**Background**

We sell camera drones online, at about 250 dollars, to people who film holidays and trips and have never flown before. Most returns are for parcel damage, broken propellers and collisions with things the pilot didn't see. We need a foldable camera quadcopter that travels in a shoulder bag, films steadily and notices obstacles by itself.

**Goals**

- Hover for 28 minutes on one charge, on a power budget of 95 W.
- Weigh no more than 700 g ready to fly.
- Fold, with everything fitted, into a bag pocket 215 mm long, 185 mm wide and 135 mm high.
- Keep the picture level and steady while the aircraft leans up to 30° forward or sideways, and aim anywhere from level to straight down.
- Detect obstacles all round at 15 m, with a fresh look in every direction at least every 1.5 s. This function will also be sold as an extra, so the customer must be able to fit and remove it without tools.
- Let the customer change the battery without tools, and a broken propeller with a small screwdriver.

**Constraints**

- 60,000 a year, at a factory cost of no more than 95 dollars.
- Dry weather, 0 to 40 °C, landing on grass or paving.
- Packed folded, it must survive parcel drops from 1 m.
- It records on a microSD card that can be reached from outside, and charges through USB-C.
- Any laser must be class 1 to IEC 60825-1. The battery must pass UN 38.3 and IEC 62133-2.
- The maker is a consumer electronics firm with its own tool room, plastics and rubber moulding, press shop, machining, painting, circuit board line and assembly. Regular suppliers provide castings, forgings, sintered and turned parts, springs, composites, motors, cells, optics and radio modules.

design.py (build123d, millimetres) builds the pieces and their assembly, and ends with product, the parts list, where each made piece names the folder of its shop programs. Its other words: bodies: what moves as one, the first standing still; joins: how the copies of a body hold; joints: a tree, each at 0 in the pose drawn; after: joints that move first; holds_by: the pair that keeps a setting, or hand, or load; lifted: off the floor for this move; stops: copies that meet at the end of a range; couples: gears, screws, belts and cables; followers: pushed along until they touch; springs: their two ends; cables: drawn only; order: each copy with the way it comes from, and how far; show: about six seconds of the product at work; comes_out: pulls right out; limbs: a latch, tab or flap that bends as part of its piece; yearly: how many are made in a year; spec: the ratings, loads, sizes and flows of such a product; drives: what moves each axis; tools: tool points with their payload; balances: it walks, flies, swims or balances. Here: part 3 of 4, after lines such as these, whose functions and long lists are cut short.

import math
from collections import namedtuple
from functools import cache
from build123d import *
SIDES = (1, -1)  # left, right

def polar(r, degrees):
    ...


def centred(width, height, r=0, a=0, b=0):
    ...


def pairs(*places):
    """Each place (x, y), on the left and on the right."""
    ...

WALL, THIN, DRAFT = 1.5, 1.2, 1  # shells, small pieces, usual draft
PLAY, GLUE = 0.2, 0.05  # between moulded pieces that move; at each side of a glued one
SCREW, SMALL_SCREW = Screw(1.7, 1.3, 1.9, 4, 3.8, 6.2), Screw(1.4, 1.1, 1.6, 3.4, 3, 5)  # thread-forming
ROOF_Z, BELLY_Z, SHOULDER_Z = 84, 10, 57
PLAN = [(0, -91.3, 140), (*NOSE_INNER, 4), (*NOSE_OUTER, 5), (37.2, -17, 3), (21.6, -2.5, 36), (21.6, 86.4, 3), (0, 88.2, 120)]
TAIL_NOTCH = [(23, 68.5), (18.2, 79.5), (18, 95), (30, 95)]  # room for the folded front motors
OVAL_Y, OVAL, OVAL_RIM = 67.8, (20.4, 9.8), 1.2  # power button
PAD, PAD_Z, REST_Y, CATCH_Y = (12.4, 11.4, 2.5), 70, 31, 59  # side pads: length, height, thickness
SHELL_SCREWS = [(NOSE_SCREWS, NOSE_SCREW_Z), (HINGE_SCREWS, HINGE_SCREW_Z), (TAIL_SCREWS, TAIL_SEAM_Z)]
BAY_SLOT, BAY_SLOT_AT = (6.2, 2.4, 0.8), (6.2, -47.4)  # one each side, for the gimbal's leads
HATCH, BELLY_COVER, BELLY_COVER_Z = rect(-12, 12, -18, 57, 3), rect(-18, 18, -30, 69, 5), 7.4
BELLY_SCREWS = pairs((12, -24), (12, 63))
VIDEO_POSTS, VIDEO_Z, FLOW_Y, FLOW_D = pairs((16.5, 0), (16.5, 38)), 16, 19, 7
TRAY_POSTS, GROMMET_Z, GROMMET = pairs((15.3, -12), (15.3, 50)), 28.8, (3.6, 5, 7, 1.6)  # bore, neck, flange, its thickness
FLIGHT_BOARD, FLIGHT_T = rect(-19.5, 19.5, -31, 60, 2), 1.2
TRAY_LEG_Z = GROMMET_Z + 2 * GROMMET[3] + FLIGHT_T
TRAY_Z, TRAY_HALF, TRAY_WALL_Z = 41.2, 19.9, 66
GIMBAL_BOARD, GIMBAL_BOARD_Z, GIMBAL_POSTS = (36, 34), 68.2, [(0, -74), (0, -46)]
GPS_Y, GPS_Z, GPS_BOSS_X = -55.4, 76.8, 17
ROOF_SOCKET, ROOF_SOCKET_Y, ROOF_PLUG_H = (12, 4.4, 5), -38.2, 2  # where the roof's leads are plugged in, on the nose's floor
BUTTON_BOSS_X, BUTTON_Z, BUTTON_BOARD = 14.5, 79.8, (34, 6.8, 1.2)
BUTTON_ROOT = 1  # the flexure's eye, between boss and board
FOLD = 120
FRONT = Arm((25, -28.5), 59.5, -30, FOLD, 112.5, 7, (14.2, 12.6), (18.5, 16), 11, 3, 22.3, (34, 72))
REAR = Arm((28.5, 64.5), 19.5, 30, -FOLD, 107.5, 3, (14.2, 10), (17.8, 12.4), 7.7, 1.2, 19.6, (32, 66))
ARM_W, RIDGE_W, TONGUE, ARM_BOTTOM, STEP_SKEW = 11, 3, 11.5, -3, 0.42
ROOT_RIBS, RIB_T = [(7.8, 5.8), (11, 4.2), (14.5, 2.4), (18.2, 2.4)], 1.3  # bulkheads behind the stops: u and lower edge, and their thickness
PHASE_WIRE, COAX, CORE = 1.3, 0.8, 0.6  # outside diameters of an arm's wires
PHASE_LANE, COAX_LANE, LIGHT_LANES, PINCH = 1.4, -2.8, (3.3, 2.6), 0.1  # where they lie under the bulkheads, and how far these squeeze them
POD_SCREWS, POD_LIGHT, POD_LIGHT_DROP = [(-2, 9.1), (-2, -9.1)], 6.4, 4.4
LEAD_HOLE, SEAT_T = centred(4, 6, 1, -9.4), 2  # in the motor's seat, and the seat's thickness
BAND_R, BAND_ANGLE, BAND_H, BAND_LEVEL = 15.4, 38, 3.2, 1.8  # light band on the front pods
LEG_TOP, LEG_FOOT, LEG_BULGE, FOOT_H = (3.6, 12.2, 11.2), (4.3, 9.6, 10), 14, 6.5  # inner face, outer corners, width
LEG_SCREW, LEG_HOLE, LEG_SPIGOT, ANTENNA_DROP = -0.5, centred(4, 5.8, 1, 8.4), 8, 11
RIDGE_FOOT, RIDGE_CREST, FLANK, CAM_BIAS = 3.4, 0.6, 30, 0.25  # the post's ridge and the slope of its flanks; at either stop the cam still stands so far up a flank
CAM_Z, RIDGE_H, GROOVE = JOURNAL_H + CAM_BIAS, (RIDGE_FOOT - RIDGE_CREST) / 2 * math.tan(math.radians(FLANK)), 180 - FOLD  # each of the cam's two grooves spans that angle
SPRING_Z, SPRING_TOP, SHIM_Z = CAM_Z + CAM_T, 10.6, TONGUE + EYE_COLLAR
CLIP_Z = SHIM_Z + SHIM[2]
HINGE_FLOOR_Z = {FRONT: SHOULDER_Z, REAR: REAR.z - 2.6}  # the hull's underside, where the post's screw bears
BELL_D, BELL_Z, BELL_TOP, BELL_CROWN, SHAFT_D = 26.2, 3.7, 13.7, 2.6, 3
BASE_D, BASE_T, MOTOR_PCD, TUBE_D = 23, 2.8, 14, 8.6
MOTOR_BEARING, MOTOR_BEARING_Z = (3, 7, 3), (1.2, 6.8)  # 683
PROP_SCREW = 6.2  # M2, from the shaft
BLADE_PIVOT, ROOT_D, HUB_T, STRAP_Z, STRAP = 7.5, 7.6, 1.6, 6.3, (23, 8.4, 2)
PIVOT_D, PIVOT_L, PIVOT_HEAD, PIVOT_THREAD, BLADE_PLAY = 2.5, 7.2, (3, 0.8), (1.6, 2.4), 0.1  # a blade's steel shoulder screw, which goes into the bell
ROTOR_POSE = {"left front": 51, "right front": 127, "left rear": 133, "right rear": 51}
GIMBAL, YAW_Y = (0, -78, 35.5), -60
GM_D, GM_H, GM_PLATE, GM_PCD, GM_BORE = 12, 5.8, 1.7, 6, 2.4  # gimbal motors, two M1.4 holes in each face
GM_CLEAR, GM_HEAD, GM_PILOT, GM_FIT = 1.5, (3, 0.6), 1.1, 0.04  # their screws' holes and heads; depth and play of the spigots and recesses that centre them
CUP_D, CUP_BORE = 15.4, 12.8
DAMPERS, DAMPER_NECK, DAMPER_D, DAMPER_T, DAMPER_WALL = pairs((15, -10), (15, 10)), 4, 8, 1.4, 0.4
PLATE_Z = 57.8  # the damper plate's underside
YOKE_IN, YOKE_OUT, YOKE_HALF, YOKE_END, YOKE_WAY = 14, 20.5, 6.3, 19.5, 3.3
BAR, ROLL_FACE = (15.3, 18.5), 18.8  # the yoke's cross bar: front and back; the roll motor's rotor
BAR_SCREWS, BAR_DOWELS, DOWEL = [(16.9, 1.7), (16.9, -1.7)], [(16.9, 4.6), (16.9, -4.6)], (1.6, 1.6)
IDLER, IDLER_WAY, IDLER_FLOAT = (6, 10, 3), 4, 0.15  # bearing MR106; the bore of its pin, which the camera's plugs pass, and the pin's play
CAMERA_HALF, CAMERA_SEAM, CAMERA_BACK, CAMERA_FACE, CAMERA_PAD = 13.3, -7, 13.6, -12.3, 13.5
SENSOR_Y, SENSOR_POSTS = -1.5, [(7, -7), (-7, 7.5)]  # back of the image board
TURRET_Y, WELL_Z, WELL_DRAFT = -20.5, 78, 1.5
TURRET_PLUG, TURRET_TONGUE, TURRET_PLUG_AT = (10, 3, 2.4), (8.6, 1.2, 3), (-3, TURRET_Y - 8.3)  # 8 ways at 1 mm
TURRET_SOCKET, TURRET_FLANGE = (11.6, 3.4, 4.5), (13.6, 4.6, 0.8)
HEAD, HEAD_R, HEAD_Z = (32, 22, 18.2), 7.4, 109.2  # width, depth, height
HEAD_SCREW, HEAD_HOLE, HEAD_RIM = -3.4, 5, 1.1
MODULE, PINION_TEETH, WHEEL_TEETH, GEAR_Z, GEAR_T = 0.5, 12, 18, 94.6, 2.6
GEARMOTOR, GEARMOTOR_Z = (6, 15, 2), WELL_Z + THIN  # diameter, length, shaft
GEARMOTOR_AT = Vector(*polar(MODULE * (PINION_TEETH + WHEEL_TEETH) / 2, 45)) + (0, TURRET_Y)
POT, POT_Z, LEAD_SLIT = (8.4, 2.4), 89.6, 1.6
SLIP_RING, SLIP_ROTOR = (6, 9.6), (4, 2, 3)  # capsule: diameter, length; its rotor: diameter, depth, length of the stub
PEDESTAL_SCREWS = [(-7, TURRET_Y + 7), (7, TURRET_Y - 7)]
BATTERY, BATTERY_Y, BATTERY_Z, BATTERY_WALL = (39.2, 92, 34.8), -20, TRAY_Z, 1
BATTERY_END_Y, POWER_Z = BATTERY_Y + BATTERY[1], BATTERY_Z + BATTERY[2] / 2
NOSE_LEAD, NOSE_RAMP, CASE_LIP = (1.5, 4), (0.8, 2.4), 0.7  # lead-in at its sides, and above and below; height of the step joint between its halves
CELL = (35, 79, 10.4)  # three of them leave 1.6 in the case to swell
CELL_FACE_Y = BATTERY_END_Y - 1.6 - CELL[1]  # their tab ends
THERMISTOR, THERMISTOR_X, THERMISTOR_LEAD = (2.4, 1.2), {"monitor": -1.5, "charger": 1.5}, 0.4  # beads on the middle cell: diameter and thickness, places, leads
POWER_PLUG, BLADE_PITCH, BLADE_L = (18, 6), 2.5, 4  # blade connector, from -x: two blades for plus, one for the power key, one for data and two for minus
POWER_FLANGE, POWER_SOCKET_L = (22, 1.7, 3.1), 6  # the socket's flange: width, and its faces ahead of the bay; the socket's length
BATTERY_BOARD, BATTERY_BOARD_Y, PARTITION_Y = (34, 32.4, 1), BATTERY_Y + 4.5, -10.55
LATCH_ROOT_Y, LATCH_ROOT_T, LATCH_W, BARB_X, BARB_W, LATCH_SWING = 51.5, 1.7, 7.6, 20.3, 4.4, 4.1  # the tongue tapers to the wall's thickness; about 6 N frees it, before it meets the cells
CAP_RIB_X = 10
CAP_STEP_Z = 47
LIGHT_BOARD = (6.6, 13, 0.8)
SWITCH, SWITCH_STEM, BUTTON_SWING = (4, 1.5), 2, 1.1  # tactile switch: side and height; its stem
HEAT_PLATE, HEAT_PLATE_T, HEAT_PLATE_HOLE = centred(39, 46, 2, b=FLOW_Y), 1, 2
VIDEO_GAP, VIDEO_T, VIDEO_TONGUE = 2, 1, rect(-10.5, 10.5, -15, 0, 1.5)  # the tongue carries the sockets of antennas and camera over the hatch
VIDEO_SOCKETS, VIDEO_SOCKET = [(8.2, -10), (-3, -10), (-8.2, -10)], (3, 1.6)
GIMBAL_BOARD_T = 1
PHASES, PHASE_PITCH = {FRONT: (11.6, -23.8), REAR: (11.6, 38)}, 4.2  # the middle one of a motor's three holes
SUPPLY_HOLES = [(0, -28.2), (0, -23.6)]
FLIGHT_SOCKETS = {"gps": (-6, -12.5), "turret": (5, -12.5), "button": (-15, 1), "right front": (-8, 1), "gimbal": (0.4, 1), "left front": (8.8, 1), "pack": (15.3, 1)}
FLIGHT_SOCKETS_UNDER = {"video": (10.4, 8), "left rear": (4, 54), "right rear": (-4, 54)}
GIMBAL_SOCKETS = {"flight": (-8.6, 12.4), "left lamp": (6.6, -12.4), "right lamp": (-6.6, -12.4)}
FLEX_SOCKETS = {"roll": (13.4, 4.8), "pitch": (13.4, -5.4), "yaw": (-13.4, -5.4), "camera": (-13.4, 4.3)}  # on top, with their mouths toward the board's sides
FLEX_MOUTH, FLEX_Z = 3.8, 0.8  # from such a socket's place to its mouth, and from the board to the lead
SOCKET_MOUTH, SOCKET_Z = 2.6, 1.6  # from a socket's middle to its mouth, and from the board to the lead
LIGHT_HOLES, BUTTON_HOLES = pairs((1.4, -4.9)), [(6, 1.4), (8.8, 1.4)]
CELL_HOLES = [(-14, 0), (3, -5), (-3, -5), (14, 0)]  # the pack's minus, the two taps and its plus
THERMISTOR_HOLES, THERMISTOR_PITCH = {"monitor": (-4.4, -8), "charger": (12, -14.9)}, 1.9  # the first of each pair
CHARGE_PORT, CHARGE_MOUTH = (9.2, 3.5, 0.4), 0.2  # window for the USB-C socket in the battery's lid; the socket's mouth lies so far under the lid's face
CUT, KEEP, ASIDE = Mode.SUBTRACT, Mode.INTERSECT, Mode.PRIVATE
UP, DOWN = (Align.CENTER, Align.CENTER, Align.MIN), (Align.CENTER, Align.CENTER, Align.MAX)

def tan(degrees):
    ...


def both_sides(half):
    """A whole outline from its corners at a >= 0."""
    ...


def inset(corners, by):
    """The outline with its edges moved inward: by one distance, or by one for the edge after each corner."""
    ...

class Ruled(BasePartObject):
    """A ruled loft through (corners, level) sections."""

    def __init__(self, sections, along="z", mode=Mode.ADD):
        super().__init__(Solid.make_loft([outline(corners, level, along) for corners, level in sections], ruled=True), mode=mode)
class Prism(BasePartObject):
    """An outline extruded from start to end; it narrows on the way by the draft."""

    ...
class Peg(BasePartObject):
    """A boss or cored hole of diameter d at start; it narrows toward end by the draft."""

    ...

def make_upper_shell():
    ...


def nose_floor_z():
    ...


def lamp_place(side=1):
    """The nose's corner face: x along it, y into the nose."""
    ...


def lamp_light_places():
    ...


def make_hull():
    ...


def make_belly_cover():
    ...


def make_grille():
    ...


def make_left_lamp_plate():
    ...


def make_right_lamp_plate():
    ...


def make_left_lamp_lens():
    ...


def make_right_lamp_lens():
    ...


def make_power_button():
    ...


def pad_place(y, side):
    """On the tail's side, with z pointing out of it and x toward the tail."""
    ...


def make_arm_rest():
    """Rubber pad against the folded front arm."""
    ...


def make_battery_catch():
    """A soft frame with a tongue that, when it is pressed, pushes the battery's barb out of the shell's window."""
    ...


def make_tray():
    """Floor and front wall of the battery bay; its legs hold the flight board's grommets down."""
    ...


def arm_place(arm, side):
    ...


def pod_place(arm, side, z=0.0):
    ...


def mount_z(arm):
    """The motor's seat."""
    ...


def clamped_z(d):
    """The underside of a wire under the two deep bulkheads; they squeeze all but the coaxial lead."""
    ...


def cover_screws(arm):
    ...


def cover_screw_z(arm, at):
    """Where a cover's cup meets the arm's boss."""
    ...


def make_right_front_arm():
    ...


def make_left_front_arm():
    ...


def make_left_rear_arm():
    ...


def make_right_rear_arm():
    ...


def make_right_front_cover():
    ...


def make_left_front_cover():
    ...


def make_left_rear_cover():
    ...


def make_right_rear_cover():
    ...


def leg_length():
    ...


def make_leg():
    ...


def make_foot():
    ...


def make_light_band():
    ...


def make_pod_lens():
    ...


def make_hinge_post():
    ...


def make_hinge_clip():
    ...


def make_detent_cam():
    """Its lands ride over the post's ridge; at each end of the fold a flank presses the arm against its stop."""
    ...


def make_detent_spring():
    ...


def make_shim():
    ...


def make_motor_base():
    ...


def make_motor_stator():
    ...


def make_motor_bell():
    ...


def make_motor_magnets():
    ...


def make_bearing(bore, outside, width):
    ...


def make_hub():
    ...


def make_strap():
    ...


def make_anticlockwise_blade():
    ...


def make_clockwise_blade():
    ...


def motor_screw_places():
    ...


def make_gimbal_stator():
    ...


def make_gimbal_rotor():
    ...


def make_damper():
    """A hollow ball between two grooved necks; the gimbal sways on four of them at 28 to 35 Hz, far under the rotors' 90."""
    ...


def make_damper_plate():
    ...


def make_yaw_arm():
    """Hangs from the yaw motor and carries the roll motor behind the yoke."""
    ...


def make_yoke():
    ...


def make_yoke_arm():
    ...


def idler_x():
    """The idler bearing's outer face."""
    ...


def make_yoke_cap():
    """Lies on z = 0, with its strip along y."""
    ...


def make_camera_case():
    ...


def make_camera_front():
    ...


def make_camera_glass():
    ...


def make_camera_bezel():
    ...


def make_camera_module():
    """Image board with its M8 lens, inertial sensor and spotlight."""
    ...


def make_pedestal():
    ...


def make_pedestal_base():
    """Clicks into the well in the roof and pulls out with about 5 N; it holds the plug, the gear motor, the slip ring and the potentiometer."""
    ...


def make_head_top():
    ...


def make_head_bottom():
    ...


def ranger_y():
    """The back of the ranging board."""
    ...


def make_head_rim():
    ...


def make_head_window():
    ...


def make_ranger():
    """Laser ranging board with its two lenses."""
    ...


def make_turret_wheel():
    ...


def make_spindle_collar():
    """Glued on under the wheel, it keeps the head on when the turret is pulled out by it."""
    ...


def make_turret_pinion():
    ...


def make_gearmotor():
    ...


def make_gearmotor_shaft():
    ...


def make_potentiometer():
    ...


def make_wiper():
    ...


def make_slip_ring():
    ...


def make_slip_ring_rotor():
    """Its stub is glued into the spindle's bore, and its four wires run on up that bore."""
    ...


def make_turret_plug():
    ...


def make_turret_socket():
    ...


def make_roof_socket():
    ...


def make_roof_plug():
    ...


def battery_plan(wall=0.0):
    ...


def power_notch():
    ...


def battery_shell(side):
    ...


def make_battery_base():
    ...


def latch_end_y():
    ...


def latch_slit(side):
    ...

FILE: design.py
@cache
def make_battery_lid():
    end = latch_end_y()
    with BuildPart() as lid:
        battery_shell(1)
        Prism(battery_plan(BATTERY_WALL / 2 - 0.02), POWER_Z, POWER_Z + CASE_LIP + GLUE, 0, mode=CUT)
        Prism(power_notch(), BATTERY_Y - 1, BATTERY_Y + 2, 0, "y", mode=CUT)
        for side in SIDES:  # a springy tongue in each side, thicker at its root, whose barb drops into the shell's window
            skin = BATTERY[0] / 2 - 0.1
            root = [(skin - 0.5, LATCH_ROOT_Y - 12), (skin - LATCH_ROOT_T, LATCH_ROOT_Y - 4), (skin - LATCH_ROOT_T, LATCH_ROOT_Y), (skin - BATTERY_WALL + 0.1, end + 1), (skin - 0.5, end + 1)]
            Prism([(side * x, y) for x, y in root], PAD_Z - LATCH_W / 2 - 3, POWER_Z + BATTERY[2] / 2 - 0.6, -0.55)
            Prism([(side * 19, end - 5.5), (side * (BARB_X - 0.1), end - 2.4), (side * BARB_X, end), (side * 19, end)], PAD_Z - BARB_W / 2, PAD_Z + BARB_W / 2, 0)
            add(latch_slit(side), mode=CUT)
        Prism(centred(*CHARGE_PORT, b=BATTERY_BOARD_Y + BATTERY_BOARD[2] + CHARGE_PORT[1] / 2 - 0.1), POWER_Z + 16, POWER_Z + BATTERY[2] / 2, 0, mode=CUT)
    return lid.part


def battery_cap_body(wall=0.0):
    """Full width below the step, and waisted above it like the roof."""
    def section(upper, lower):
        half = [(lower, TRAY_Z + 0.2), (lower, CAP_STEP_Z - 1.5), (upper, CAP_STEP_Z + 1.5), (upper - 0.2, BATTERY_Z + BATTERY[2] + 0.2)]
        return inset(both_sides(half), wall)

    waist_y, end = TAIL_NOTCH[1][1], PLAN[5][1] + 1.4
    return Ruled([(inset(section(21.6, 22), 0), BATTERY_END_Y), (inset(section(18.3, 21.9), 0.15), waist_y), (inset(section(18.2, 21.7), 0.35), end - wall)], "y", mode=ASIDE)


@cache
def make_battery_cap():
    with BuildPart() as cap:
        add(battery_cap_body())
        add(battery_cap_body(THIN), mode=CUT)
        end = PLAN[5][1] + 1.4
        for z in (52, 55, 58):  # finger ridges
            Prism(centred(22, 1.2, 0.3, b=z), end - 0.2, end + 0.6, 15, "y")
        for x in (CAP_RIB_X, -CAP_RIB_X):  # ribs that are cemented to the case's fins
            Prism(centred(1, BATTERY[2] - 1.6, 0, x, POWER_Z + 0.2), BATTERY_END_Y, end - 1, -0.55, "y")
    return cap.part


@cache
def make_cell():
    with BuildPart() as cell:
        Box(*CELL, align=UP)
        fillet(cell.edges().filter_by(Axis.Y), 1.5)
    return cell.part


@cache
def make_thermistor():
    with BuildPart() as bead:
        Peg(THERMISTOR[0], 0, -THERMISTOR[1], 0, "y")
    return bead.part


@cache
def make_power_plug():
    """The battery's half of the blade connector; y = 0 is the battery's face. Its flange takes the pull of unplugging to the case."""
    with BuildPart() as plug:
        Prism(centred(*POWER_PLUG), 0, BATTERY_BOARD_Y - BATTERY_Y, 0, "y")
        Prism(inset(centred(*POWER_PLUG), -1.5), BATTERY_WALL + 0.1, BATTERY_WALL + 1.1, 0, "y")
        with GridLocations(BLADE_PITCH, 0, 6, 1):
            Prism(centred(0.9, 4.2), 0, BLADE_L + PLAY, 0, "y", mode=CUT)
    return plug.part


@cache
def make_power_socket():
    width, back, face = POWER_FLANGE
    with BuildPart() as socket:
        Prism(centred(*POWER_PLUG), -PLAY, -PLAY - POWER_SOCKET_L, 0, "y")
        Prism(centred(width, POWER_PLUG[1]), -PLAY - back, -PLAY - face, 0, "y")
        with GridLocations(BLADE_PITCH, 0, 6, 1):
            Prism(centred(0.8, 4), -PLAY, BLADE_L, 0, "y")
    return socket.part


def board(corners, thickness, holes=(), d=SCREW.clear):
    with BuildPart() as part:
        Prism(corners, 0, thickness, 0)
        for at in holes:
            Peg(d, 0, thickness, 0, at=at, mode=CUT)
    return part.part


def make_flight_board():
    return board(FLIGHT_BOARD, FLIGHT_T, TRAY_POSTS, GROMMET[1])


def gimbal_board_holes():
    return [(x, y - YAW_Y) for x, y in GIMBAL_POSTS]


def make_gimbal_board():
    return board(centred(*GIMBAL_BOARD, 2), GIMBAL_BOARD_T, gimbal_board_holes())


def make_battery_board():
    return board(centred(*BATTERY_BOARD[:2], 1), BATTERY_BOARD[2])


def make_button_board():
    return board(centred(*BUTTON_BOARD[:2], 1), BUTTON_BOARD[2], pairs((BUTTON_BOSS_X, 0)), SMALL_SCREW.clear)


def make_light_board():
    return board(centred(*LIGHT_BOARD[:2], 1), LIGHT_BOARD[2], [(0, 0)], SMALL_SCREW.clear)


@cache
def make_switch():
    side, height = SWITCH
    with BuildPart() as switch:
        Box(side, side, height - 0.6, align=UP)
        Peg(SWITCH_STEM + PLAY, 0.3, height, 0, mode=CUT)
    return switch.part


@cache
def make_switch_stem():
    with BuildPart() as stem:
        Peg(SWITCH_STEM, 0.7, SWITCH[1], 0)
    return stem.part


@cache
def make_grommet():
    bore, neck, flange, thick = GROMMET
    with BuildPart() as grommet:
        Cylinder(flange / 2, 2 * thick + FLIGHT_T, align=UP)
        Peg(flange + 1, thick, thick + FLIGHT_T, 0, mode=CUT)
        Peg(neck, thick, thick + FLIGHT_T, 0)
        Hole(bore / 2)
    return grommet.part


@cache
def make_heat_plate():
    with BuildPart() as plate:
        Prism(HEAT_PLATE, 0, HEAT_PLATE_T, 0)
        with Locations(*VIDEO_POSTS):
            Hole(HEAT_PLATE_HOLE / 2)
        with Locations((0, FLOW_Y)):
            Hole(FLOW_D / 2 + 0.5)
    return plate.part


@cache
def make_video_module():
    """Video encoder and radio under two shield cans, with the card slot and the downward flow camera."""
    top = VIDEO_GAP + VIDEO_T
    with BuildPart() as module:
        Prism(HEAT_PLATE, VIDEO_GAP, top, 0)
        Prism(VIDEO_TONGUE, VIDEO_GAP, top, 0)
        with Locations(*VIDEO_SOCKETS):
            Peg(VIDEO_SOCKET[0], VIDEO_GAP, VIDEO_GAP - VIDEO_SOCKET[1], 0)
        for y in (FLOW_Y - 12, FLOW_Y + 12):
            Prism(centred(24, 14, 1, b=y), 0, top + 2.4, 0)
        Prism(centred(12, 11.6, 0, -13.4, FLOW_Y), top, top + 1.8, 0)
        Peg(FLOW_D, VIDEO_GAP, BELLY_COVER_Z + 1 - VIDEO_Z - HEAT_PLATE_T, 0, at=(0, FLOW_Y))
        with Locations(*VIDEO_POSTS):
            Peg(SCREW.boss, 0, top, 0)
            Hole(SCREW.clear / 2)
    return module.part


@cache
def make_gps_module():
    """Satellite receiver and compass under a 25 mm ceramic patch; z = 0 is the board's top."""
    with BuildPart() as module:
        Prism(centred(2 * GPS_BOSS_X + 5, 26, 2), 0, -1, 0)
        Prism(centred(25, 25, 2), 0, 4, 0)
        Cylinder(1.2, 4.6, align=UP)
        Prism(centred(18, 18, 1), -1, -3, 0)
        with Locations(*pairs((GPS_BOSS_X, 0))):
            Hole(SCREW.clear / 2)
    return module.part


@cache
def make_antenna():
    """A printed dipole strip, stuck to the inside of a leg."""
    with BuildPart() as strip:
        Box(0.4, 6, 32, align=(Align.MIN, Align.CENTER, Align.MAX))
    return strip.part


@cache
def make_tapping_screw(d, length):
    head, high = 1.9 * d, 0.83 * d
    with BuildPart() as screw:
        with BuildSketch(Plane.XZ):
            Polygon((0, -length), (0.1 * d, -length), (d / 2, 0.8 * d - length), (d / 2, 0), (head / 2, 0), (head / 2, 0.55 * high), (0.35 * head, high), (0, high), align=None)
        revolve(axis=Axis.Z)
        with Locations((0, 0, high)):
            for turn in (0, 90):
                Box(0.55 * head, 0.25 * d, high, rotation=(0, 0, turn), mode=CUT)
    return screw.part


@cache
def make_machine_screw(d, length, head, high):
    with BuildPart() as screw:
        Cylinder(head / 2, high, align=UP)
        fillet(screw.edges().group_by(Axis.Z)[-1], 0.35 * high)
        with Locations((0, 0, high)):
            for turn in (0, 90):
                Box(0.55 * head, d / 4, high, rotation=(0, 0, turn), mode=CUT)
        Cylinder(d / 2, length, align=DOWN)
        chamfer(screw.edges().group_by(Axis.Z)[0], d / 8)
    return screw.part


@cache
def make_pivot_screw():
    d, length = PIVOT_THREAD
    with BuildPart() as screw:
        add(make_machine_screw(d, PIVOT_L + length, *PIVOT_HEAD))
        Cylinder(PIVOT_D / 2, PIVOT_L, align=DOWN)
    return screw.part


# The four corners, in the order in which their copies are numbered
CORNERS = {"left front": (FRONT, 1), "right front": (FRONT, -1), "left rear": (REAR, 1), "right rear": (REAR, -1)}
X, Y, Z = Vector(1, 0, 0), Vector(0, 1, 0), Vector(0, 0, 1)
FLIP = Rot(180, 0, 0)
CENTRE, HEAD_PLACE = Location(GIMBAL), Location((0, TURRET_Y, HEAD_Z))


def facing(at, z_dir, x_dir=None):
    return Location(Plane(at, z_dir=z_dir, x_dir=x_dir))


def is_anticlockwise(corner):
    return corner in ("left front", "right rear")


def fold_hand(corner):
    """1 if the arm folds anticlockwise. Its motor's reaction turns it the other way, against the open stop."""
    arm, side = CORNERS[corner]
    return side * arm.fold / FOLD


def motor_place(corner):
    arm, side = CORNERS[corner]
    return pod_place(arm, side, mount_z(arm))


def rotor_place(corner, z=0.0):
    return Location(motor_place(corner).position + Z * z, (0, 0, ROTOR_POSE[corner]))


def blade_places(corner):
    return [rotor_place(corner, BELL_TOP) * Rot(0, 0, turn) * Pos(BLADE_PIVOT, 0) for turn in (0, 180)]


def pod_foot(corner):
    arm, side = CORNERS[corner]
    return pod_place(arm, side, ARM_BOTTOM - arm.dish)


def light_places():
    """The light boards of the four pods, which face down, and of the two lamps."""
    return [motor_place(c) * Pos(POD_LIGHT, 0, -POD_LIGHT_DROP) * FLIP for c in CORNERS] + [place * Rot(0, 0, side * 90) for side, place in zip(SIDES, lamp_light_places())]


def gimbal_motor_places():
    """The stators' mounting faces: yaw, roll, pitch."""
    return [facing((0, YAW_Y, PLATE_Z), -Z, X), CENTRE * facing((0, ROLL_FACE + GM_H, 0), -Y, X), CENTRE * facing((CAMERA_PAD + GM_H, 0, 0), -X, Z)]

def screw_places():
    """Every screw, by size and by the joint that it closes; its z points out of its head."""
    up = lambda places, z: [Pos(x, y, z) * FLIP for x, y in places]
    down = lambda places, z: [Pos(x, y, z) for x, y in places]

    def covers(corner):
        arm, side = CORNERS[corner]
        hand = -side if arm is FRONT else side
        return [arm_place(arm, side) * Pos(u, hand * v, cover_screw_z(arm, (u, v)) - THIN) * FLIP for u, v in cover_screws(arm)]

    def gimbal(place, stator_grip, rotor_grip):
        return [[place * p for p in up(motor_screw_places(), -stator_grip)], [place * p for p in down(motor_screw_places(), GM_H + rotor_grip)]]

    grips = ((DAMPER_T, 1.4), (THIN, 1.4), (YOKE_OUT - CAMERA_PAD - GM_H, CAMERA_PAD - CAMERA_HALF + THIN + 0.14))
    return {
        ("Tapping screw 1.7x8", 1.7, 8): {"video": down(VIDEO_POSTS, VIDEO_Z + HEAT_PLATE_T + VIDEO_GAP + VIDEO_T)},
        ("Tapping screw 1.7x6", 1.7, 6): {"shell": [place for places, z in SHELL_SCREWS for place in up(places, z - WALL)], "tray": down(TRAY_POSTS, TRAY_LEG_Z + WALL)},
        ("Tapping screw 1.7x5", 1.7, 5): {
            "belly": up(BELLY_SCREWS, BELLY_Z - THIN), "gimbal board": down(GIMBAL_POSTS, GIMBAL_BOARD_Z + GIMBAL_BOARD_T), "gps": up(pairs((GPS_BOSS_X, GPS_Y)), GPS_Z - 1),
            **{f"{c} cover": covers(c) for c in CORNERS}, **{f"{c} leg": [pod_foot(c) * Pos(LEG_SCREW, 0, -THIN) * FLIP] for c in list(CORNERS)[:2]}},
        ("Tapping screw 1.4x5", 1.4, 5): {
            "pedestal": up(PEDESTAL_SCREWS, ROOF_Z - THIN), "head": [HEAD_PLACE * Pos(0, HEAD_SCREW, HEAD[2] / 2 - 3.2)], "yoke": [CENTRE * facing((-YOKE_IN - 1.4, *at), -X) for at in BAR_SCREWS],
            "button": up(pairs((BUTTON_BOSS_X, OVAL_Y)), BUTTON_Z - BUTTON_ROOT - BUTTON_BOARD[2])},
        ("Tapping screw 1.4x4", 1.4, 4): {
            "camera": [CENTRE * facing((x, SENSOR_Y - 1, z), -Y) for x, z in SENSOR_POSTS],
            **{f"{name} light": [place * Pos(0, 0, LIGHT_BOARD[2])] for name, place in zip([*CORNERS, "left lamp", "right lamp"], light_places())}},
        ("Screw M2x4", 2, 4): {f"{c} hinge": up([(side * arm.pivot[0], arm.pivot[1])], HINGE_FLOOR_Z[arm]) for c, (arm, side) in CORNERS.items()},
        ("Motor screw M2x5", 2, 5): {f"{c} motor": [motor_place(c) * p for p in up([polar(MOTOR_PCD / 2, 45 + 90 * k) for k in range(4)], -SEAT_T)] for c in CORNERS},
        ("Pivot screw", PIVOT_THREAD[0], PIVOT_L + PIVOT_THREAD[1]): {f"{c} strap": [place * Pos(0, 0, PIVOT_L) for place in blade_places(c)] for c in CORNERS},
        ("Screw M2x3.5", 2, 3.5): {f"{c} hub": [rotor_place(c, BELL_TOP) * Pos(0, side * PROP_SCREW, HUB_T - 0.5) for side in SIDES] for c in CORNERS},
        ("Screw M1.4x3", 1.4, 3): {f"{axis} {part}": places for axis, place, grip in zip(("yaw", "roll", "pitch"), gimbal_motor_places(), grips) for part, places in zip(("stator", "rotor"), gimbal(place, *grip))},
    }


SCREWS = screw_places()


def screw_copies(piece):
    (_, d, length), joints = next(item for item in SCREWS.items() if item[0][0] == piece)
    heads = {"Screw M2x4": (4, 1.6), "Motor screw M2x5": (5, 1.2), "Screw M2x3.5": (3, 1), "Screw M1.4x3": GM_HEAD}
    screw = make_pivot_screw() if piece == "Pivot screw" else make_machine_screw(d, length, *heads[piece]) if piece in heads else make_tapping_screw(d, length)
    return [place * screw for places in joints.values() for place in places]


def screws(*wanted):
    """The names of the screws of those joints."""
    return [f"{piece}-{k}" for (piece, *_), joints in SCREWS.items() for k, joint in enumerate((j for j, places in joints.items() for _ in places), 1) if joint in wanted]


# Wiring
SUPPLY_WIRE, PAIR, FLEX, MICRO_COAX = 2.2, 1, 0.3, 0.6
WIRE_SIDE = 3.15  # in an arm the wires lie one above another, so far beside its middle
LIGHT_LEVELS, PHASE_LEVELS, COAX_LEVEL = (1.55, 2.2), (3.2, 4.5, 5.8), 7
BOARD_UNDER = GROMMET_Z + GROMMET[3]
BOARD_TOP, DROP_Y = BOARD_UNDER + FLIGHT_T, -32.4  # the leads drop through the gap ahead of the flight board


def on(body, place, *points):
    return [(body, (place * Pos(*point)).position) for point in points]


def fixed(*points):
    return on("frame", Location(), *points)


def lead(d, colour, corners):
    """A cable along straight runs, bent round each corner at three diameters."""
    points = [point for _, point in corners]
    ways = [(b - a).normalized() for a, b in zip(points, points[1:])]
    through = [[*corners[0], ways[0]]]
    for (body, point), before, after in zip(corners[1:], ways, ways[1:]):
        back = max(3.1 * d * tan(before.get_angle(after) / 2), 0.3)
        through += [[body, point - before * back, before], [body, point + after * back, after]]
    return {"d": d, "finish": f"{colour} rubber", "through": [*through, [*corners[-1], ways[-1]]]}


def two_cores(pads, corners, apart=(0.46, 0.46, 0.46)):
    """A red and a black core, each from its own pad and then side by side."""
    return [lead(CORE, colour, [pad, *((body, point + Vector(apart) * side / 2) for body, point in corners)]) for colour, pad, side in zip(("red", "black"), pads, (-1, 1))]


def into_socket(name, straight=4):
    """The last run of a lead to the flight board."""
    x, y = {**FLIGHT_SOCKETS, **FLIGHT_SOCKETS_UNDER}[name]
    z, way = BOARD_TOP + SOCKET_Z if name in FLIGHT_SOCKETS else BOARD_UNDER - SOCKET_Z, 1 if "rear" in name else -1
    return fixed((x, y + way * (SOCKET_MOUTH + straight), z), (x, y + way * SOCKET_MOUTH, z))


def to_video(number):
    """The last run of a coaxial lead: down the gap and under the video module, where it is plugged in through the hatch."""
    (x, y), z = VIDEO_SOCKETS[number], VIDEO_Z + HEAT_PLATE_T + VIDEO_GAP - VIDEO_SOCKET[1] + COAX / 2
    return fixed((x, DROP_Y - 0.4, 50), (x, DROP_Y - 0.4, z), (x, y - VIDEO_SOCKET[0] / 2, z))


def arm_cables(corner):
    arm, side = CORNERS[corner]
    body, hand, seat, front = f"{corner} arm", -side if arm is FRONT else side, mount_z(arm), arm is FRONT
    pod = lambda *points: on(body, pod_place(arm, side), *((u, hand * v, z) for u, v, z in points))
    hull = lambda *points: fixed(*((side * x, y, z) for x, y, z in points))
    ring = arm.offset + WIRE_SIDE

    def to_root(d, lane, level, beyond):
        """Along the channel, flat under the bulkheads that clamp it, and round the eye; then so far on into the hull."""
        knee, (du, dv) = -ring * tan(22.5), polar(beyond, 225)
        clamp = [(u - arm.length, lane, clamped_z(d) + (d - PINCH) / 2) for u in (ROOT_RIBS[3][0] + 2.4, ROOT_RIBS[2][0] - 2)]
        return [*pod((-36, WIRE_SIDE, level), (arm.screws[0] - 2.5 - arm.length, WIRE_SIDE, level), *clamp, (2.5 - arm.length, WIRE_SIDE, level)), *on("frame", arm_place(arm, side), (knee, hand * (ring - 0.3 * front), level), (knee + du, hand * (ring + dv), level))]

    cables = []
    for k, (level, colour) in enumerate(zip(PHASE_LEVELS, ("black", "grey", "white"))):
        v, (x, y), z = (1 - k) * PHASE_LANE, PHASES[arm], arm.z + level
        y += (k - 1) * PHASE_PITCH
        way = pod((-9, v, seat + BELL_Z), (-9, v, -0.5), (-17, v, -0.5), (-26, v, level)) + to_root(PHASE_WIRE, v, level, 9.5 + 1.5 * k if front else 10)
        if front:
            way += hull((x, -28 + 1.6 * k, 40.6), (x, y, BOARD_TOP))
        else:
            way += hull((9.6, 55.5, z + 0.5), (10.4, 48, z + 0.5), (x, y, z + 0.5), (x, y, BOARD_UNDER))
        cables.append(lead(PHASE_WIRE, colour, way))
    low, pad = seat - POD_LIGHT_DROP - LIGHT_BOARD[2] - CORE / 2, -hand * LIGHT_HOLES[0][1]
    for k, (lane, level, colour) in enumerate(zip(LIGHT_LANES, LIGHT_LEVELS, ("black", "red"))):  # the return, to the socket's pin 2, and +5V, to its pin 1
        shift, z = 0.7 * k, max(low, -1) + 0.7 * k
        way = pod((POD_LIGHT + LIGHT_HOLES[k][0], pad, low), (3.6 - 2 * shift, pad, low - 0.7 + shift), (-6, WIRE_SIDE, low - 0.7 + shift), (-12, WIRE_SIDE, z), (-18, WIRE_SIDE, z), (-26, WIRE_SIDE, level)) + to_root(CORE, lane, level, 7 + shift)
        way += hull((19.4 - shift, -27, 35 + shift), (19.7 - shift, -7.4 + shift, 35 + shift)) if front else hull((12 - shift, 64.5, 24.6 + shift))
        way += [(body, point + X * (0.5 - k)) for body, point in into_socket(corner, 4.6 - shift if front else 6)]
        cables.append(lead(CORE, colour, way))
    if front:
        foot = ARM_BOTTOM - arm.dish
        way = pod((5.8, 0, foot - ANTENNA_DROP - 0.5), (8, -1, foot - LEG_SPIGOT - 0.5), (8, -2, 0.6), (-12, -WIRE_SIDE, 0.6), (-17, -WIRE_SIDE, 0.6), (-26, -WIRE_SIDE, COAX_LEVEL)) + to_root(COAX, COAX_LANE, COAX_LEVEL, 9)
        cables.append(lead(COAX, "grey", way + hull((9.6, -29.6, 64)) + to_video(1 - side)))
    return cables


def gimbal_cables():
    """Each motor has its own flat lead, 4 wide. The camera's flat lead, 3 wide, and its coaxial bundle leave by the idler's hollow pin.
    They are laid into the yoke's open channels, hang in slack loops behind the gimbal, and rise through the slots of the bay."""
    under, top, (slot_x, slot_y) = GIMBAL_BOARD_Z - 1.6, GIMBAL_BOARD_Z + GIMBAL_BOARD_T + FLEX_Z, BAY_SLOT_AT

    def to_socket(name):
        x, y = FLEX_SOCKETS[name]
        edge, mouth = (math.copysign(reach, x) for reach in (GIMBAL_BOARD[0] / 2 + 1.4, abs(x) + FLEX_MOUTH))
        return fixed((0.7 * x, YAW_Y + y, under), (edge, YAW_Y + y, under), (edge, YAW_Y + y, top), (mouth, YAW_Y + y, top))

    def channel(side, start, depth, z=0.0):
        """Out along the pitch axis, back under the cap, and out of the channel's rear end."""
        cap, floor = side * (YOKE_OUT + 0.4 - depth / 4), side * (YOKE_OUT - 1 - depth)
        return start + on("yoke", CENTRE, (cap, 0, z), (cap, CUP_D / 2 + 1, z), (floor, YOKE_END - 6, z), (floor, YOKE_END + 5, z))

    def loop(side, x, dy):
        return fixed((side * 13, slot_y + 6 + dy, GIMBAL[2] - 5), (side * x, slot_y + 7 + dy, GIMBAL[2] + 8), (side * x, slot_y + dy, SHOULDER_Z - 3), (side * x, slot_y + dy, under))

    back = ROLL_FACE + GM_H
    roll = on("yaw arm", CENTRE, (0, back, 0), (0, back + 5, 0)) + fixed((2, slot_y + 5, GIMBAL[2] + 7), (slot_x, slot_y - 0.5, SHOULDER_Z - 3), (slot_x, slot_y - 0.5, under))
    in_camera = lambda z: on("camera", CENTRE, (-4, SENSOR_Y + 2.5, z), (-4, SENSOR_Y + 5, z), (-9, SENSOR_Y + 5, z), (-11, 0, z))
    flat = {"yaw": fixed((0, YAW_Y, PLATE_Z), (0, YAW_Y, under)), "roll": roll,
            "pitch": channel(1, on("yoke", CENTRE, (CAMERA_PAD + GM_H, 0, 0)), 0) + loop(1, slot_x, 0.5),
            "camera": channel(-1, in_camera(0.5), 0, 0.5) + loop(-1, slot_x - 1, -0.5)}
    bundle = channel(-1, in_camera(-1.4), 0.1, -1.4) + loop(-1, slot_x + 1.6, 0.5) + fixed((-slot_x - 1.3, DROP_Y - 0.8, under)) + to_video(1)
    return [*(lead(FLEX, "orange", way + to_socket(name)) for name, way in flat.items()), lead(MICRO_COAX, "black", bundle)]


def turret_cables():
    """The ranger's lead ends on each side of the slip ring."""
    (a, b), (x, y, _), foot = TURRET_PLUG_AT, GEARMOTOR_AT, WELL_Z + TURRET_PLUG[2]
    rise = lambda along, z: fixed((a + along, b, foot), (a + along, b, z))
    return [lead(0.9, "black", rise(1.2, 83.6) + fixed((0, TURRET_Y - 5, 83.6), (0, TURRET_Y - SLIP_RING[0] / 2, 83.6))),
            lead(0.9, "black", on("head", HEAD_PLACE, (0, 0, GEARMOTOR_Z + SLIP_RING[1] + SLIP_ROTOR[2] - HEAD_Z), (0, 0, -4), (4.5, 0, -2), (4.5, ranger_y(), -2))),
            lead(CORE, "blue", rise(-1, POT_Z - 0.6) + fixed((0, TURRET_Y - 6, POT_Z - 0.6), (0, TURRET_Y - POT[0] / 2 + 0.1, POT_Z - 0.6))),
            *(lead(CORE, colour, rise(along, z) + fixed((x, TURRET_Y - 3, z), (x, y - GEARMOTOR[0] / 2, z))) for colour, along, z in (("red", 2.6, 86), ("black", 3.4, 85)))]


def cell_tabs():
    """Two links put the cells in series; four straps pass the partition at the seam and lead to the protection board."""
    face, board = CELL_FACE_Y, BATTERY_BOARD_Y + BATTERY_BOARD[2]
    fold, gap, level = face - 1, PARTITION_Y - 1.8, lambda cell: BATTERY_Z + BATTERY_WALL + (cell + 0.5) * CELL[2]
    links = [[(x, face, level(k)), (x, fold, level(k)), (x, fold, level(k + 1)), (x, face, level(k + 1))] for k, x in enumerate((10, -10))]
    ends = [[(x, face, level(cell)), (x, fold, level(cell)), (x, fold, POWER_Z), (x, board, POWER_Z)] for cell, (x, _) in zip((0, 2), CELL_HOLES[::3])]
    taps = [[(x, face, POWER_Z), (x, gap, POWER_Z), (a, gap, POWER_Z - b), (a, board, POWER_Z - b)] for x, (a, b) in zip((8, -8), CELL_HOLES[1:3])]
    return [lead(FLEX, "grey", on("battery", Location(), *way)) for way in links + ends + taps]


def thermistor_leads():
    """Each bead's two leads pass the partition at the seam, between the straps, and run up behind it to the protection board."""
    bead, behind, board, cables = CELL_FACE_Y - THERMISTOR[1], PARTITION_Y - 1.2, BATTERY_BOARD_Y + BATTERY_BOARD[2], []
    for name, (a, b) in THERMISTOR_HOLES.items():
        for k in range(2):
            x, hole = THERMISTOR_X[name] + k - 0.5, a + k * THERMISTOR_PITCH
            cables.append(lead(THERMISTOR_LEAD, "white", on("battery", Location(), (x, bead, POWER_Z), (x, behind, POWER_Z), (hole, behind, POWER_Z - b), (hole, board, POWER_Z - b))))
    return cables


def roof_cables():
    """The roof's three leads end in one plug. Its socket's three leads are plugged into the flight board before the tray covers it."""
    floor, roof_z, rear = nose_floor_z(), ROOF_Z - 3.2, ROOF_SOCKET_Y + ROOF_SOCKET[1] / 2
    plug = lambda x, above: fixed((x, ROOF_SOCKET_Y, floor + ROOF_SOCKET[2] + ROOF_PLUG_H + above), (x, ROOF_SOCKET_Y, floor + ROOF_SOCKET[2] + ROOF_PLUG_H))
    socket = lambda x, y, z: fixed((x, rear, floor + 3), (x, y, floor + 3), (x, y, z))
    button = two_cores(fixed(*((a, OVAL_Y + b, BUTTON_Z - BUTTON_ROOT + CORE / 2) for a, b in BUTTON_HOLES)),
                       fixed((7.4, OVAL_Y - 3, BUTTON_Z - 0.2), (7.4, OVAL_Y - 7, roof_z), (-4, OVAL_Y - 11, roof_z), (-4, -4, roof_z), (-17.4, -4, roof_z - 2), (-17.4, -32.6, roof_z - 2), (-17.4, -32.6, 73)) + plug(-4.6, 6.4))
    turret = fixed((*TURRET_PLUG_AT, WELL_Z - TURRET_SOCKET[2]), (*TURRET_PLUG_AT, floor + ROOF_SOCKET[2] + 1), (TURRET_PLUG_AT[0], rear, floor + ROOF_SOCKET[2] + 1))
    return [*button, lead(1.6, "black", turret), lead(1.4, "black", fixed((2.6, GPS_Y + 9, GPS_Z - 2)) + plug(2.6, GPS_Z - 2 - floor - ROOF_SOCKET[2] - ROOF_PLUG_H)),
            lead(1.6, "black", socket(5, DROP_Y + 1.6, 33.8) + into_socket("turret")),
            lead(1.4, "black", socket(-5.2, DROP_Y + 1, 33.8) + into_socket("gps")),
            lead(PAIR, "red", socket(-1, DROP_Y, 35.8) + fixed((-9.6, -17, 35.8), (-9.8, -8.6, 35.8)) + into_socket("button", 3.4))]


def fuselage_cables():
    socket_y, socket_z, gimbal_z = BATTERY_Y - PLAY - POWER_SOCKET_L, POWER_Z - POWER_PLUG[1] / 2, GIMBAL_BOARD_Z + GIMBAL_BOARD_T + SOCKET_Z
    tail = lambda x, z: (x, socket_y + 1.4, z)
    # Each supply wire leaves its pole's two blades; then they run side by side, so that their fields cancel at the compass; they are twisted, with 8 to spare for dropping the socket in
    cables = [lead(SUPPLY_WIRE, colour, fixed(tail(pole, socket_z), tail(pole, socket_z - 3), tail(x, socket_z - 8), tail(x, BOARD_TOP + 9), (*hole, BOARD_TOP + 3), (*hole, BOARD_TOP)))
              for colour, pole, x, hole in zip(("red", "black"), (-2 * BLADE_PITCH, 2 * BLADE_PITCH), (-SUPPLY_WIRE / 2, SUPPLY_WIRE / 2), SUPPLY_HOLES)]
    for side, name, place in zip(SIDES, ("left lamp", "right lamp"), light_places()[4:]):
        x, y = GIMBAL_SOCKETS[name]
        for colour, at, pin in zip(("black", "red"), LIGHT_HOLES, SIDES):
            hole = (place * Pos(*at, LIGHT_BOARD[2])).position
            cables.append(lead(CORE, colour, fixed((x + pin / 2, YAW_Y + y - SOCKET_MOUTH, gimbal_z), (x + pin / 2, YAW_Y + y - 6.6 + side * pin * 0.6, gimbal_z), (hole.X, hole.Y, gimbal_z), hole)))
    (x, y), video_x, can = GIMBAL_SOCKETS["flight"], FLIGHT_SOCKETS_UNDER["video"][0], (FLOW_Y - 19, VIDEO_Z + 5.2)
    return cables + [
        lead(PAIR, "yellow", fixed(tail(0, socket_z), tail(0, socket_z - 2), (1.6, -27.8, 51), (7.4, -27.4, 46), (7.8, -24.4, 37.6), (10.4, -7, 37.6)) + into_socket("pack", 3)),
        lead(1.2, "black", fixed((x, YAW_Y + y + SOCKET_MOUTH, gimbal_z), (x, DROP_Y + 1.4, gimbal_z), (x + 1, DROP_Y + 1.4, 46), (-7.2, -27, 37.6), (FLIGHT_SOCKETS["gimbal"][0], -11, 37.6)) + into_socket("gimbal", 3)),
        lead(1.2, "black", fixed((video_x, *can), (video_x, can[0] - 4.6, can[1])) + into_socket("video", 10)),
    ]


if __name__ == "__main__":
    fronts, rears = list(CORNERS)[:2], list(CORNERS)[2:]
    hinges = [arm_place(*CORNERS[c]) for c in CORNERS]
    button_board_z = BUTTON_Z - BUTTON_ROOT - BUTTON_BOARD[2]
    leg_lean = math.degrees(math.atan2(LEG_FOOT[0] - LEG_TOP[0], leg_length()))
    assembly = Compound(children=[
        Location() * make_hull(),  # Hull-1
        Location() * make_upper_shell(),  # Upper shell-1
        Location() * make_belly_cover(),  # Belly cover-1
        Location() * make_tray(),  # Battery tray-1
        Location() * make_grille(),  # Grille-1
        lamp_place(1) * make_left_lamp_plate(),  # Left lamp plate-1
        lamp_place(-1) * make_right_lamp_plate(),  # Right lamp plate-1
        lamp_place(1) * make_left_lamp_lens(),  # Left lamp lens-1
        lamp_place(-1) * make_right_lamp_lens(),  # Right lamp lens-1
        Location() * make_power_button(),  # Power button-1
        *[pad_place(REST_Y, side) * make_arm_rest() for side in SIDES],  # Arm rest
        *[pad_place(CATCH_Y, side) * make_battery_catch() for side in SIDES],  # Battery catch
        hinges[0] * make_left_front_arm(),  # Left front arm-1
        hinges[1] * make_right_front_arm(),  # Right front arm-1
        hinges[2] * make_left_rear_arm(),  # Left rear arm-1
        hinges[3] * make_right_rear_arm(),  # Right rear arm-1
        hinges[0] * make_left_front_cover(),  # Left front cover-1
        hinges[1] * make_right_front_cover(),  # Right front cover-1
        hinges[2] * make_left_rear_cover(),  # Left rear cover-1
        hinges[3] * make_right_rear_cover(),  # Right rear cover-1
        *[place * make_hinge_post() for place in hinges],  # Hinge post
        *[place * Rot(0, 0, fold_hand(c) * GROOVE / 2) * make_detent_cam() for c, place in zip(CORNERS, hinges)],  # Detent cam
        *[place * Pos(0, 0, SPRING_Z) * make_detent_spring() for place in hinges],  # Detent spring
        *[place * Pos(0, 0, SHIM_Z) * make_shim() for place in hinges],  # Shim
        *[Pos(place.position + Z * CLIP_Z) * make_hinge_clip() for place in hinges],  # Hinge clip
        *[pod_foot(c) * make_leg() for c in fronts],  # Leg
        *[pod_foot(c) * Pos(0, 0, -leg_length()) * make_foot() for c in fronts],  # Foot
        *[pod_foot(c) * Pos(LEG_TOP[0] + THIN, 0) * Rot(0, -leg_lean, 0) * Pos(0, 0, -ANTENNA_DROP) * make_antenna() for c in fronts],  # Antenna
        *[pod_place(*CORNERS[c], BAND_LEVEL) * make_light_band() for c in fronts],  # Light band
        *[pod_foot(c) * make_pod_lens() for c in rears],  # Pod lens
        *[motor_place(c) * make_motor_base() for c in CORNERS],  # Motor base
        *[motor_place(c) * make_motor_stator() for c in CORNERS],  # Motor stator
        *[motor_place(c) * Pos(0, 0, z) * make_bearing(*MOTOR_BEARING) for c in CORNERS for z in MOTOR_BEARING_Z],  # Motor bearing
        *[rotor_place(c) * make_motor_bell() for c in CORNERS],  # Motor bell
        *[rotor_place(c) * make_motor_magnets() for c in CORNERS],  # Motor magnets
        *[rotor_place(c, BELL_TOP) * make_hub() for c in CORNERS],  # Propeller hub
        *[rotor_place(c, BELL_TOP + STRAP_Z) * make_strap() for c in CORNERS],  # Propeller strap
        *[place * make_anticlockwise_blade() for c in CORNERS if is_anticlockwise(c) for place in blade_places(c)],  # Anticlockwise blade
        *[place * make_clockwise_blade() for c in CORNERS if not is_anticlockwise(c) for place in blade_places(c)],  # Clockwise blade
        *[Pos(x, YAW_Y + y, PLATE_Z) * make_damper() for x, y in DAMPERS],  # Damper
        Pos(0, YAW_Y, PLATE_Z) * make_damper_plate(),  # Damper plate-1
        *[place * make_gimbal_stator() for place in gimbal_motor_places()],  # Gimbal stator
        *[place * make_gimbal_rotor() for place in gimbal_motor_places()],  # Gimbal rotor

        CENTRE * make_yaw_arm(),  # Yaw arm-1
        CENTRE * make_yoke(),  # Yoke-1
        CENTRE * make_yoke_arm(),  # Yoke arm-1
        *[CENTRE * facing((side * YOKE_OUT, 0, 0), X * side, Z * -side) * make_yoke_cap() for side in SIDES],  # Yoke cap
        CENTRE * facing((idler_x(), 0, 0), X) * make_bearing(*IDLER),  # Idler bearing-1
        CENTRE * make_camera_case(),  # Camera case-1
        CENTRE * make_camera_module(),  # Camera module-1
        CENTRE * make_camera_front(),  # Camera front-1
        CENTRE * make_camera_glass(),  # Camera glass-1
        CENTRE * make_camera_bezel(),  # Camera bezel-1
        Location() * make_pedestal_base(),  # Pedestal base-1
        Location() * make_pedestal(),  # Pedestal-1
        HEAD_PLACE * make_head_bottom(),  # Head bottom-1
        HEAD_PLACE * make_head_top(),  # Head top-1
        HEAD_PLACE * make_head_rim(),  # Head rim-1
        HEAD_PLACE * make_head_window(),  # Head window-1
        HEAD_PLACE * make_ranger(),  # Laser ranger-1
        Pos(0, TURRET_Y, GEAR_Z) * make_turret_wheel(),  # Turret wheel-1
        Pos(0, TURRET_Y, GEAR_Z) * make_spindle_collar(),  # Spindle collar-1
        Pos(GEARMOTOR_AT + Z * GEAR_Z) * make_turret_pinion(),  # Turret pinion-1
        Pos(GEARMOTOR_AT + Z * GEARMOTOR_Z) * make_gearmotor(),  # Turret motor-1
        Pos(GEARMOTOR_AT + Z * GEARMOTOR_Z) * make_gearmotor_shaft(),  # Turret motor shaft-1
        Pos(0, TURRET_Y, POT_Z) * make_potentiometer(),  # Potentiometer-1
        Pos(0, TURRET_Y, POT_Z) * make_wiper(),  # Potentiometer wiper-1
        Pos(0, TURRET_Y, GEARMOTOR_Z) * make_slip_ring(),  # Slip ring-1
        Pos(0, TURRET_Y, GEARMOTOR_Z) * make_slip_ring_rotor(),  # Slip ring rotor-1
        Pos(*TURRET_PLUG_AT, WELL_Z) * make_turret_plug(),  # Turret plug-1
        Pos(*TURRET_PLUG_AT, WELL_Z) * make_turret_socket(),  # Turret socket-1
        Pos(0, ROOF_SOCKET_Y, nose_floor_z()) * make_roof_socket(),  # Roof socket-1
        Pos(0, ROOF_SOCKET_Y, nose_floor_z()) * make_roof_plug(),  # Roof plug-1
        Location() * make_battery_base(),  # Battery base-1
        Location() * make_battery_lid(),  # Battery lid-1
        Location() * make_battery_cap(),  # Battery cap-1
        *[Pos(0, CELL_FACE_Y + CELL[1] / 2, BATTERY_Z + BATTERY_WALL + k * CELL[2]) * make_cell() for k in range(3)],  # Cell
        Pos(THERMISTOR_X["monitor"], CELL_FACE_Y, POWER_Z) * make_thermistor(),  # Monitor thermistor-1
        Pos(THERMISTOR_X["charger"], CELL_FACE_Y, POWER_Z) * make_thermistor(),  # Charger thermistor-1
        facing((0, BATTERY_BOARD_Y, POWER_Z), Y, X) * make_battery_board(),  # Battery board-1
        Pos(0, BATTERY_Y, POWER_Z) * make_power_plug(),  # Power plug-1
        Pos(0, BATTERY_Y, POWER_Z) * make_power_socket(),  # Power socket-1
        Pos(0, 0, GROMMET_Z + GROMMET[3]) * make_flight_board(),  # Flight board-1
        *[Pos(x, y, GROMMET_Z) * make_grommet() for x, y in TRAY_POSTS],  # Grommet
        Pos(0, YAW_Y, GIMBAL_BOARD_Z) * make_gimbal_board(),  # Gimbal board-1
        Pos(0, OVAL_Y, button_board_z) * make_button_board(),  # Button board-1
        Pos(0, OVAL_Y, button_board_z + BUTTON_BOARD[2]) * make_switch(),  # Power switch-1
        Pos(0, OVAL_Y, button_board_z + BUTTON_BOARD[2]) * make_switch_stem(),  # Power switch stem-1
        *[place * make_light_board() for place in light_places()],  # Light board
        Pos(0, 0, VIDEO_Z) * make_heat_plate(),  # Heat plate-1
        Pos(0, 0, VIDEO_Z + HEAT_PLATE_T) * make_video_module(),  # Video module-1
        Pos(0, GPS_Y, GPS_Z) * make_gps_module(),  # GPS module-1
        *screw_copies("Tapping screw 1.7x8"),  # Tapping screw 1.7x8
        *screw_copies("Tapping screw 1.7x6"),  # Tapping screw 1.7x6
        *screw_copies("Tapping screw 1.7x5"),  # Tapping screw 1.7x5
        *screw_copies("Tapping screw 1.4x5"),  # Tapping screw 1.4x5
        *screw_copies("Tapping screw 1.4x4"),  # Tapping screw 1.4x4
        *screw_copies("Screw M2x4"),  # Screw M2x4
        *screw_copies("Motor screw M2x5"),  # Motor screw M2x5
        *screw_copies("Pivot screw"),  # Pivot screw
        *screw_copies("Screw M2x3.5"),  # Screw M2x3.5
        *screw_copies("Screw M1.4x3"),  # Screw M1.4x3
    ])


# Finishes and bought units
GREY, DARK, BLACK, SILVER = "#6c6d6f plastic", "#4b4c4e plastic", "#141415 plastic", "#c8c9cb paint"
MOTOR = "brushless outrunner motor 2204, 1100 KV, 11.4 V, 8 A, shaft 3, with leads"  # full throttle is 9,500 rpm and 7 A on this propeller
GIMBAL_MOTOR = "brushless gimbal motor 12 x 5.8, 5 V 0.5 A, with ball bearings, two linear Hall sensors and a 7-way flat lead"
TURRET_MOTOR = "micro planetary gear motor 6 x 15, 3.3 V, 136:1, 75 rpm, D shaft 2"
KEY = "tactile switch 4 x 4 x 1.5, surface mount, 4 N"
ANGLE_SENSOR = "hollow-shaft position potentiometer 8 mm, 10k, endless, two wipers for 360 degrees"
SLIP = "miniature capsule slip ring 6 x 9.6, 4 ways, 0.5 A, with leads"
STOWED = {"left front": (35, 92, -92), "right front": (33, 92, -92), "left rear": (50, -98, 86), "right rear": (46, -98, 86)}  # rotor and blades
THERMISTORS = ["Monitor thermistor-1", "Charger thermistor-1"]
BLADE_SWING = [-102, 117]  # from a hub screw to the hub
SPIN = 720


def made(material, finish, *names, **more):
    return {name: {"folder": name.lower().replace(" ", "_"), "material": material, "finish": finish, **more} for name in names}


def bought(what, material, finish, grams, **more):
    return {"bought": what, "material": material, "finish": finish, "grams": grams, **more}


def tapped(d, pitch, places, start, end):
    return [{"male": False, "d": d, "pitch": pitch, "from": [x, y, start], "to": [x, y, end]} for x, y in places]


def threaded(d, pitch, end, start=0):
    return [{"male": True, "d": d, "pitch": pitch, "from": [0, 0, -start], "to": [0, 0, -end]}]


def copies(piece, *numbers):
    return [f"{piece}-{n}" for n in numbers]


def named(corner, piece):
    return f"{corner.capitalize()} {piece}-1"


def number(corner):
    return list(CORNERS).index(corner) + 1


def blades(corner):
    return copies("Anticlockwise blade" if is_anticlockwise(corner) else "Clockwise blade", *((1, 2) if "front" in corner else (3, 4)))


def motor_parts(corner):
    """The fixed and the turning parts of a rotor's motor."""
    n = number(corner)
    return [f"Motor base-{n}", f"Motor stator-{n}", *copies("Motor bearing", 2 * n - 1, 2 * n)], [f"Motor bell-{n}", f"Motor magnets-{n}"]


def corner_bodies(corner):
    n, (fixed, turning) = number(corner), motor_parts(corner)
    under = [f"Leg-{n}", f"Foot-{n}", f"Antenna-{n}", f"Light band-{n}"] if "front" in corner else [f"Pod lens-{n - 2}"]
    return {
        f"{corner} arm": [named(corner, "arm"), named(corner, "cover"), f"Light board-{n}", f"Detent spring-{n}", *fixed, *under, *screws(*(f"{corner} {j}" for j in ("cover", "leg", "light", "motor")))],
        f"{corner} cam": [f"Detent cam-{n}"],
        f"{corner} rotor": [*turning, f"Propeller hub-{n}", f"Propeller strap-{n}", *screws(f"{corner} hub", f"{corner} strap")],
        **{f"{corner} blade {k}": [blade] for k, blade in enumerate(blades(corner), 1)},
    }


def stowed(*corners, spun=0):
    return {f"{corner} {joint}": angle + more for corner in corners for joint, angle, more in zip(("rotor", "blade 1", "blade 2"), STOWED[corner], (spun, 0, 0))}


def before_folding(corner):
    """A front arm's leg passes over the place of the open rear arm, so that one goes first."""
    rear = corner.replace("front", "rear")
    return stowed(corner) if corner == rear else {**stowed(corner, rear), f"{rear} fold": FOLD}


def flying(step, yaw, roll, pitch, turret):
    return {"move": {**{f"{corner} rotor": step * SPIN for corner in CORNERS}, "gimbal yaw": yaw, "gimbal roll": roll, "gimbal pitch": pitch, "turret": turret}, "seconds": 1.1, "steady": True}


def corner_joints(corner):
    """The drone is held in the hand for folding. A blade swings freely, and the spin alone holds it out."""
    (arm, side), n = CORNERS[corner], number(corner)
    pivot = arm_place(arm, side).position
    return [
        {"name": f"{corner} fold", "type": "hinge", "on": "frame", "moves": f"{corner} arm", "at": pivot, "axis": Z * fold_hand(corner), "range": [0, FOLD], "after": before_folding(corner), "lifted": True, "holds_by": [f"Detent cam-{n}", f"Hinge post-{n}"]},
        {"name": f"{corner} detent", "type": "slide", "on": f"{corner} arm", "moves": f"{corner} cam", "at": pivot + Z * CAM_Z, "axis": Z, "range": [0, RIDGE_H - CAM_BIAS + 0.1]},
        {"name": f"{corner} rotor", "type": "hinge", "on": f"{corner} arm", "moves": f"{corner} rotor", "at": motor_place(corner).position, "axis": Z if is_anticlockwise(corner) else -Z},
        *({"name": f"{corner} blade {k}", "type": "hinge", "on": f"{corner} rotor", "moves": f"{corner} blade {k}", "at": place.position, "axis": Z if is_anticlockwise(corner) else -Z, "range": BLADE_SWING, "holds_by": "load"} for k, place in enumerate(blade_places(corner), 1)),
    ]


def put(names, way=None, travel=30):
    names = [names] if isinstance(names, str) else names
    return {"put": names, "from": way, "travel": travel} if way else {"put": names}


def arm_steps(corner):
    """The wires and the antenna's lead are laid into the open channel before the cover closes it. The hinge is loaded and clipped on the bench."""
    n, outward = number(corner), (pod_place(*CORNERS[corner]) * Pos(1, 0)).position - pod_place(*CORNERS[corner]).position
    channel = [put(named(corner, "arm")), put(sum(motor_parts(corner), []), Z), put(screws(f"{corner} motor"), -Z), put(f"Light board-{n}", -Z), put(screws(f"{corner} light"), -Z)]
    hinge = [*(put(f"{piece}-{n}", -Z) for piece in ("Detent spring", "Detent cam", "Hinge post")), put(f"Shim-{n}", Z), put(f"Hinge clip-{n}", Y, 10)]
    if "rear" in corner:
        return [{"group": f"{corner} arm", "steps": [*channel, put(named(corner, "cover"), -Z), put(screws(f"{corner} cover"), -Z), put(f"Pod lens-{n - 2}", -Z), *hinge]}]
    return [{"group": f"{corner} leg", "steps": [put(f"Leg-{n}"), put(f"Antenna-{n}", Z, 45), put(f"Foot-{n}", -Z), put(named(corner, "cover"), Z), put(screws(f"{corner} leg"), -Z)]},
            {"group": f"{corner} arm", "steps": [*channel, put(f"@{corner} leg", -Z), put(screws(f"{corner} cover"), -Z), put(f"Light band-{n}", outward), *hinge]}]


def hinge_steps(corner):
    return [put(f"@{corner} arm", Z, 120), put(screws(f"{corner} hinge"), -Z, 60)]


def propeller_steps(corner):
    n = number(corner)
    return [put(f"Propeller hub-{n}", Z), put(screws(f"{corner} hub"), Z), put(blades(corner), Z), put(f"Propeller strap-{n}", Z), put(screws(f"{corner} strap"), Z)]


def lamp_steps(name, side):
    inward = (lamp_place(side) * Pos(0, 1)).position - lamp_place(side).position
    return [{"group": f"{name} lamp", "steps": [put(f"{name} lamp plate-1"), put(f"{name} lamp lens-1", inward)]}, put(f"@{name} lamp", Z)]


product = {
    "name": "KF104 MAX 2 folding camera quadcopter",
    "yearly": 60000,
    "balances": True,
    "pieces": {
        **made("ABS", GREY, "Hull", "Upper shell", "Belly cover", "Leg", "Head top", "Head bottom"),
        **made("ABS", DARK, "Battery tray", "Grille", "Left lamp plate", "Right lamp plate", "Power button"),
        **made("ABS", BLACK, "Pedestal", "Pedestal base", "Spindle collar"),
        **made("ABS", SILVER, "Head rim", "Camera bezel"),
        **made("PC-ABS", GREY, *(f"{corner.capitalize()} {piece}" for piece in ("arm", "cover") for corner in CORNERS)),
        **made("PC-ABS V0", GREY, "Battery base", "Battery lid", "Battery cap"),
        **made("PC-ABS", BLACK, "Yoke cap", "Camera case", "Camera front"),
        **made("PA6-GF30", BLACK, "Propeller hub", "Propeller strap", "Damper plate", "Yaw arm", "Yoke", "Yoke arm"),
        **made("PA6-GF30", DARK, "Anticlockwise blade", "Clockwise blade"),
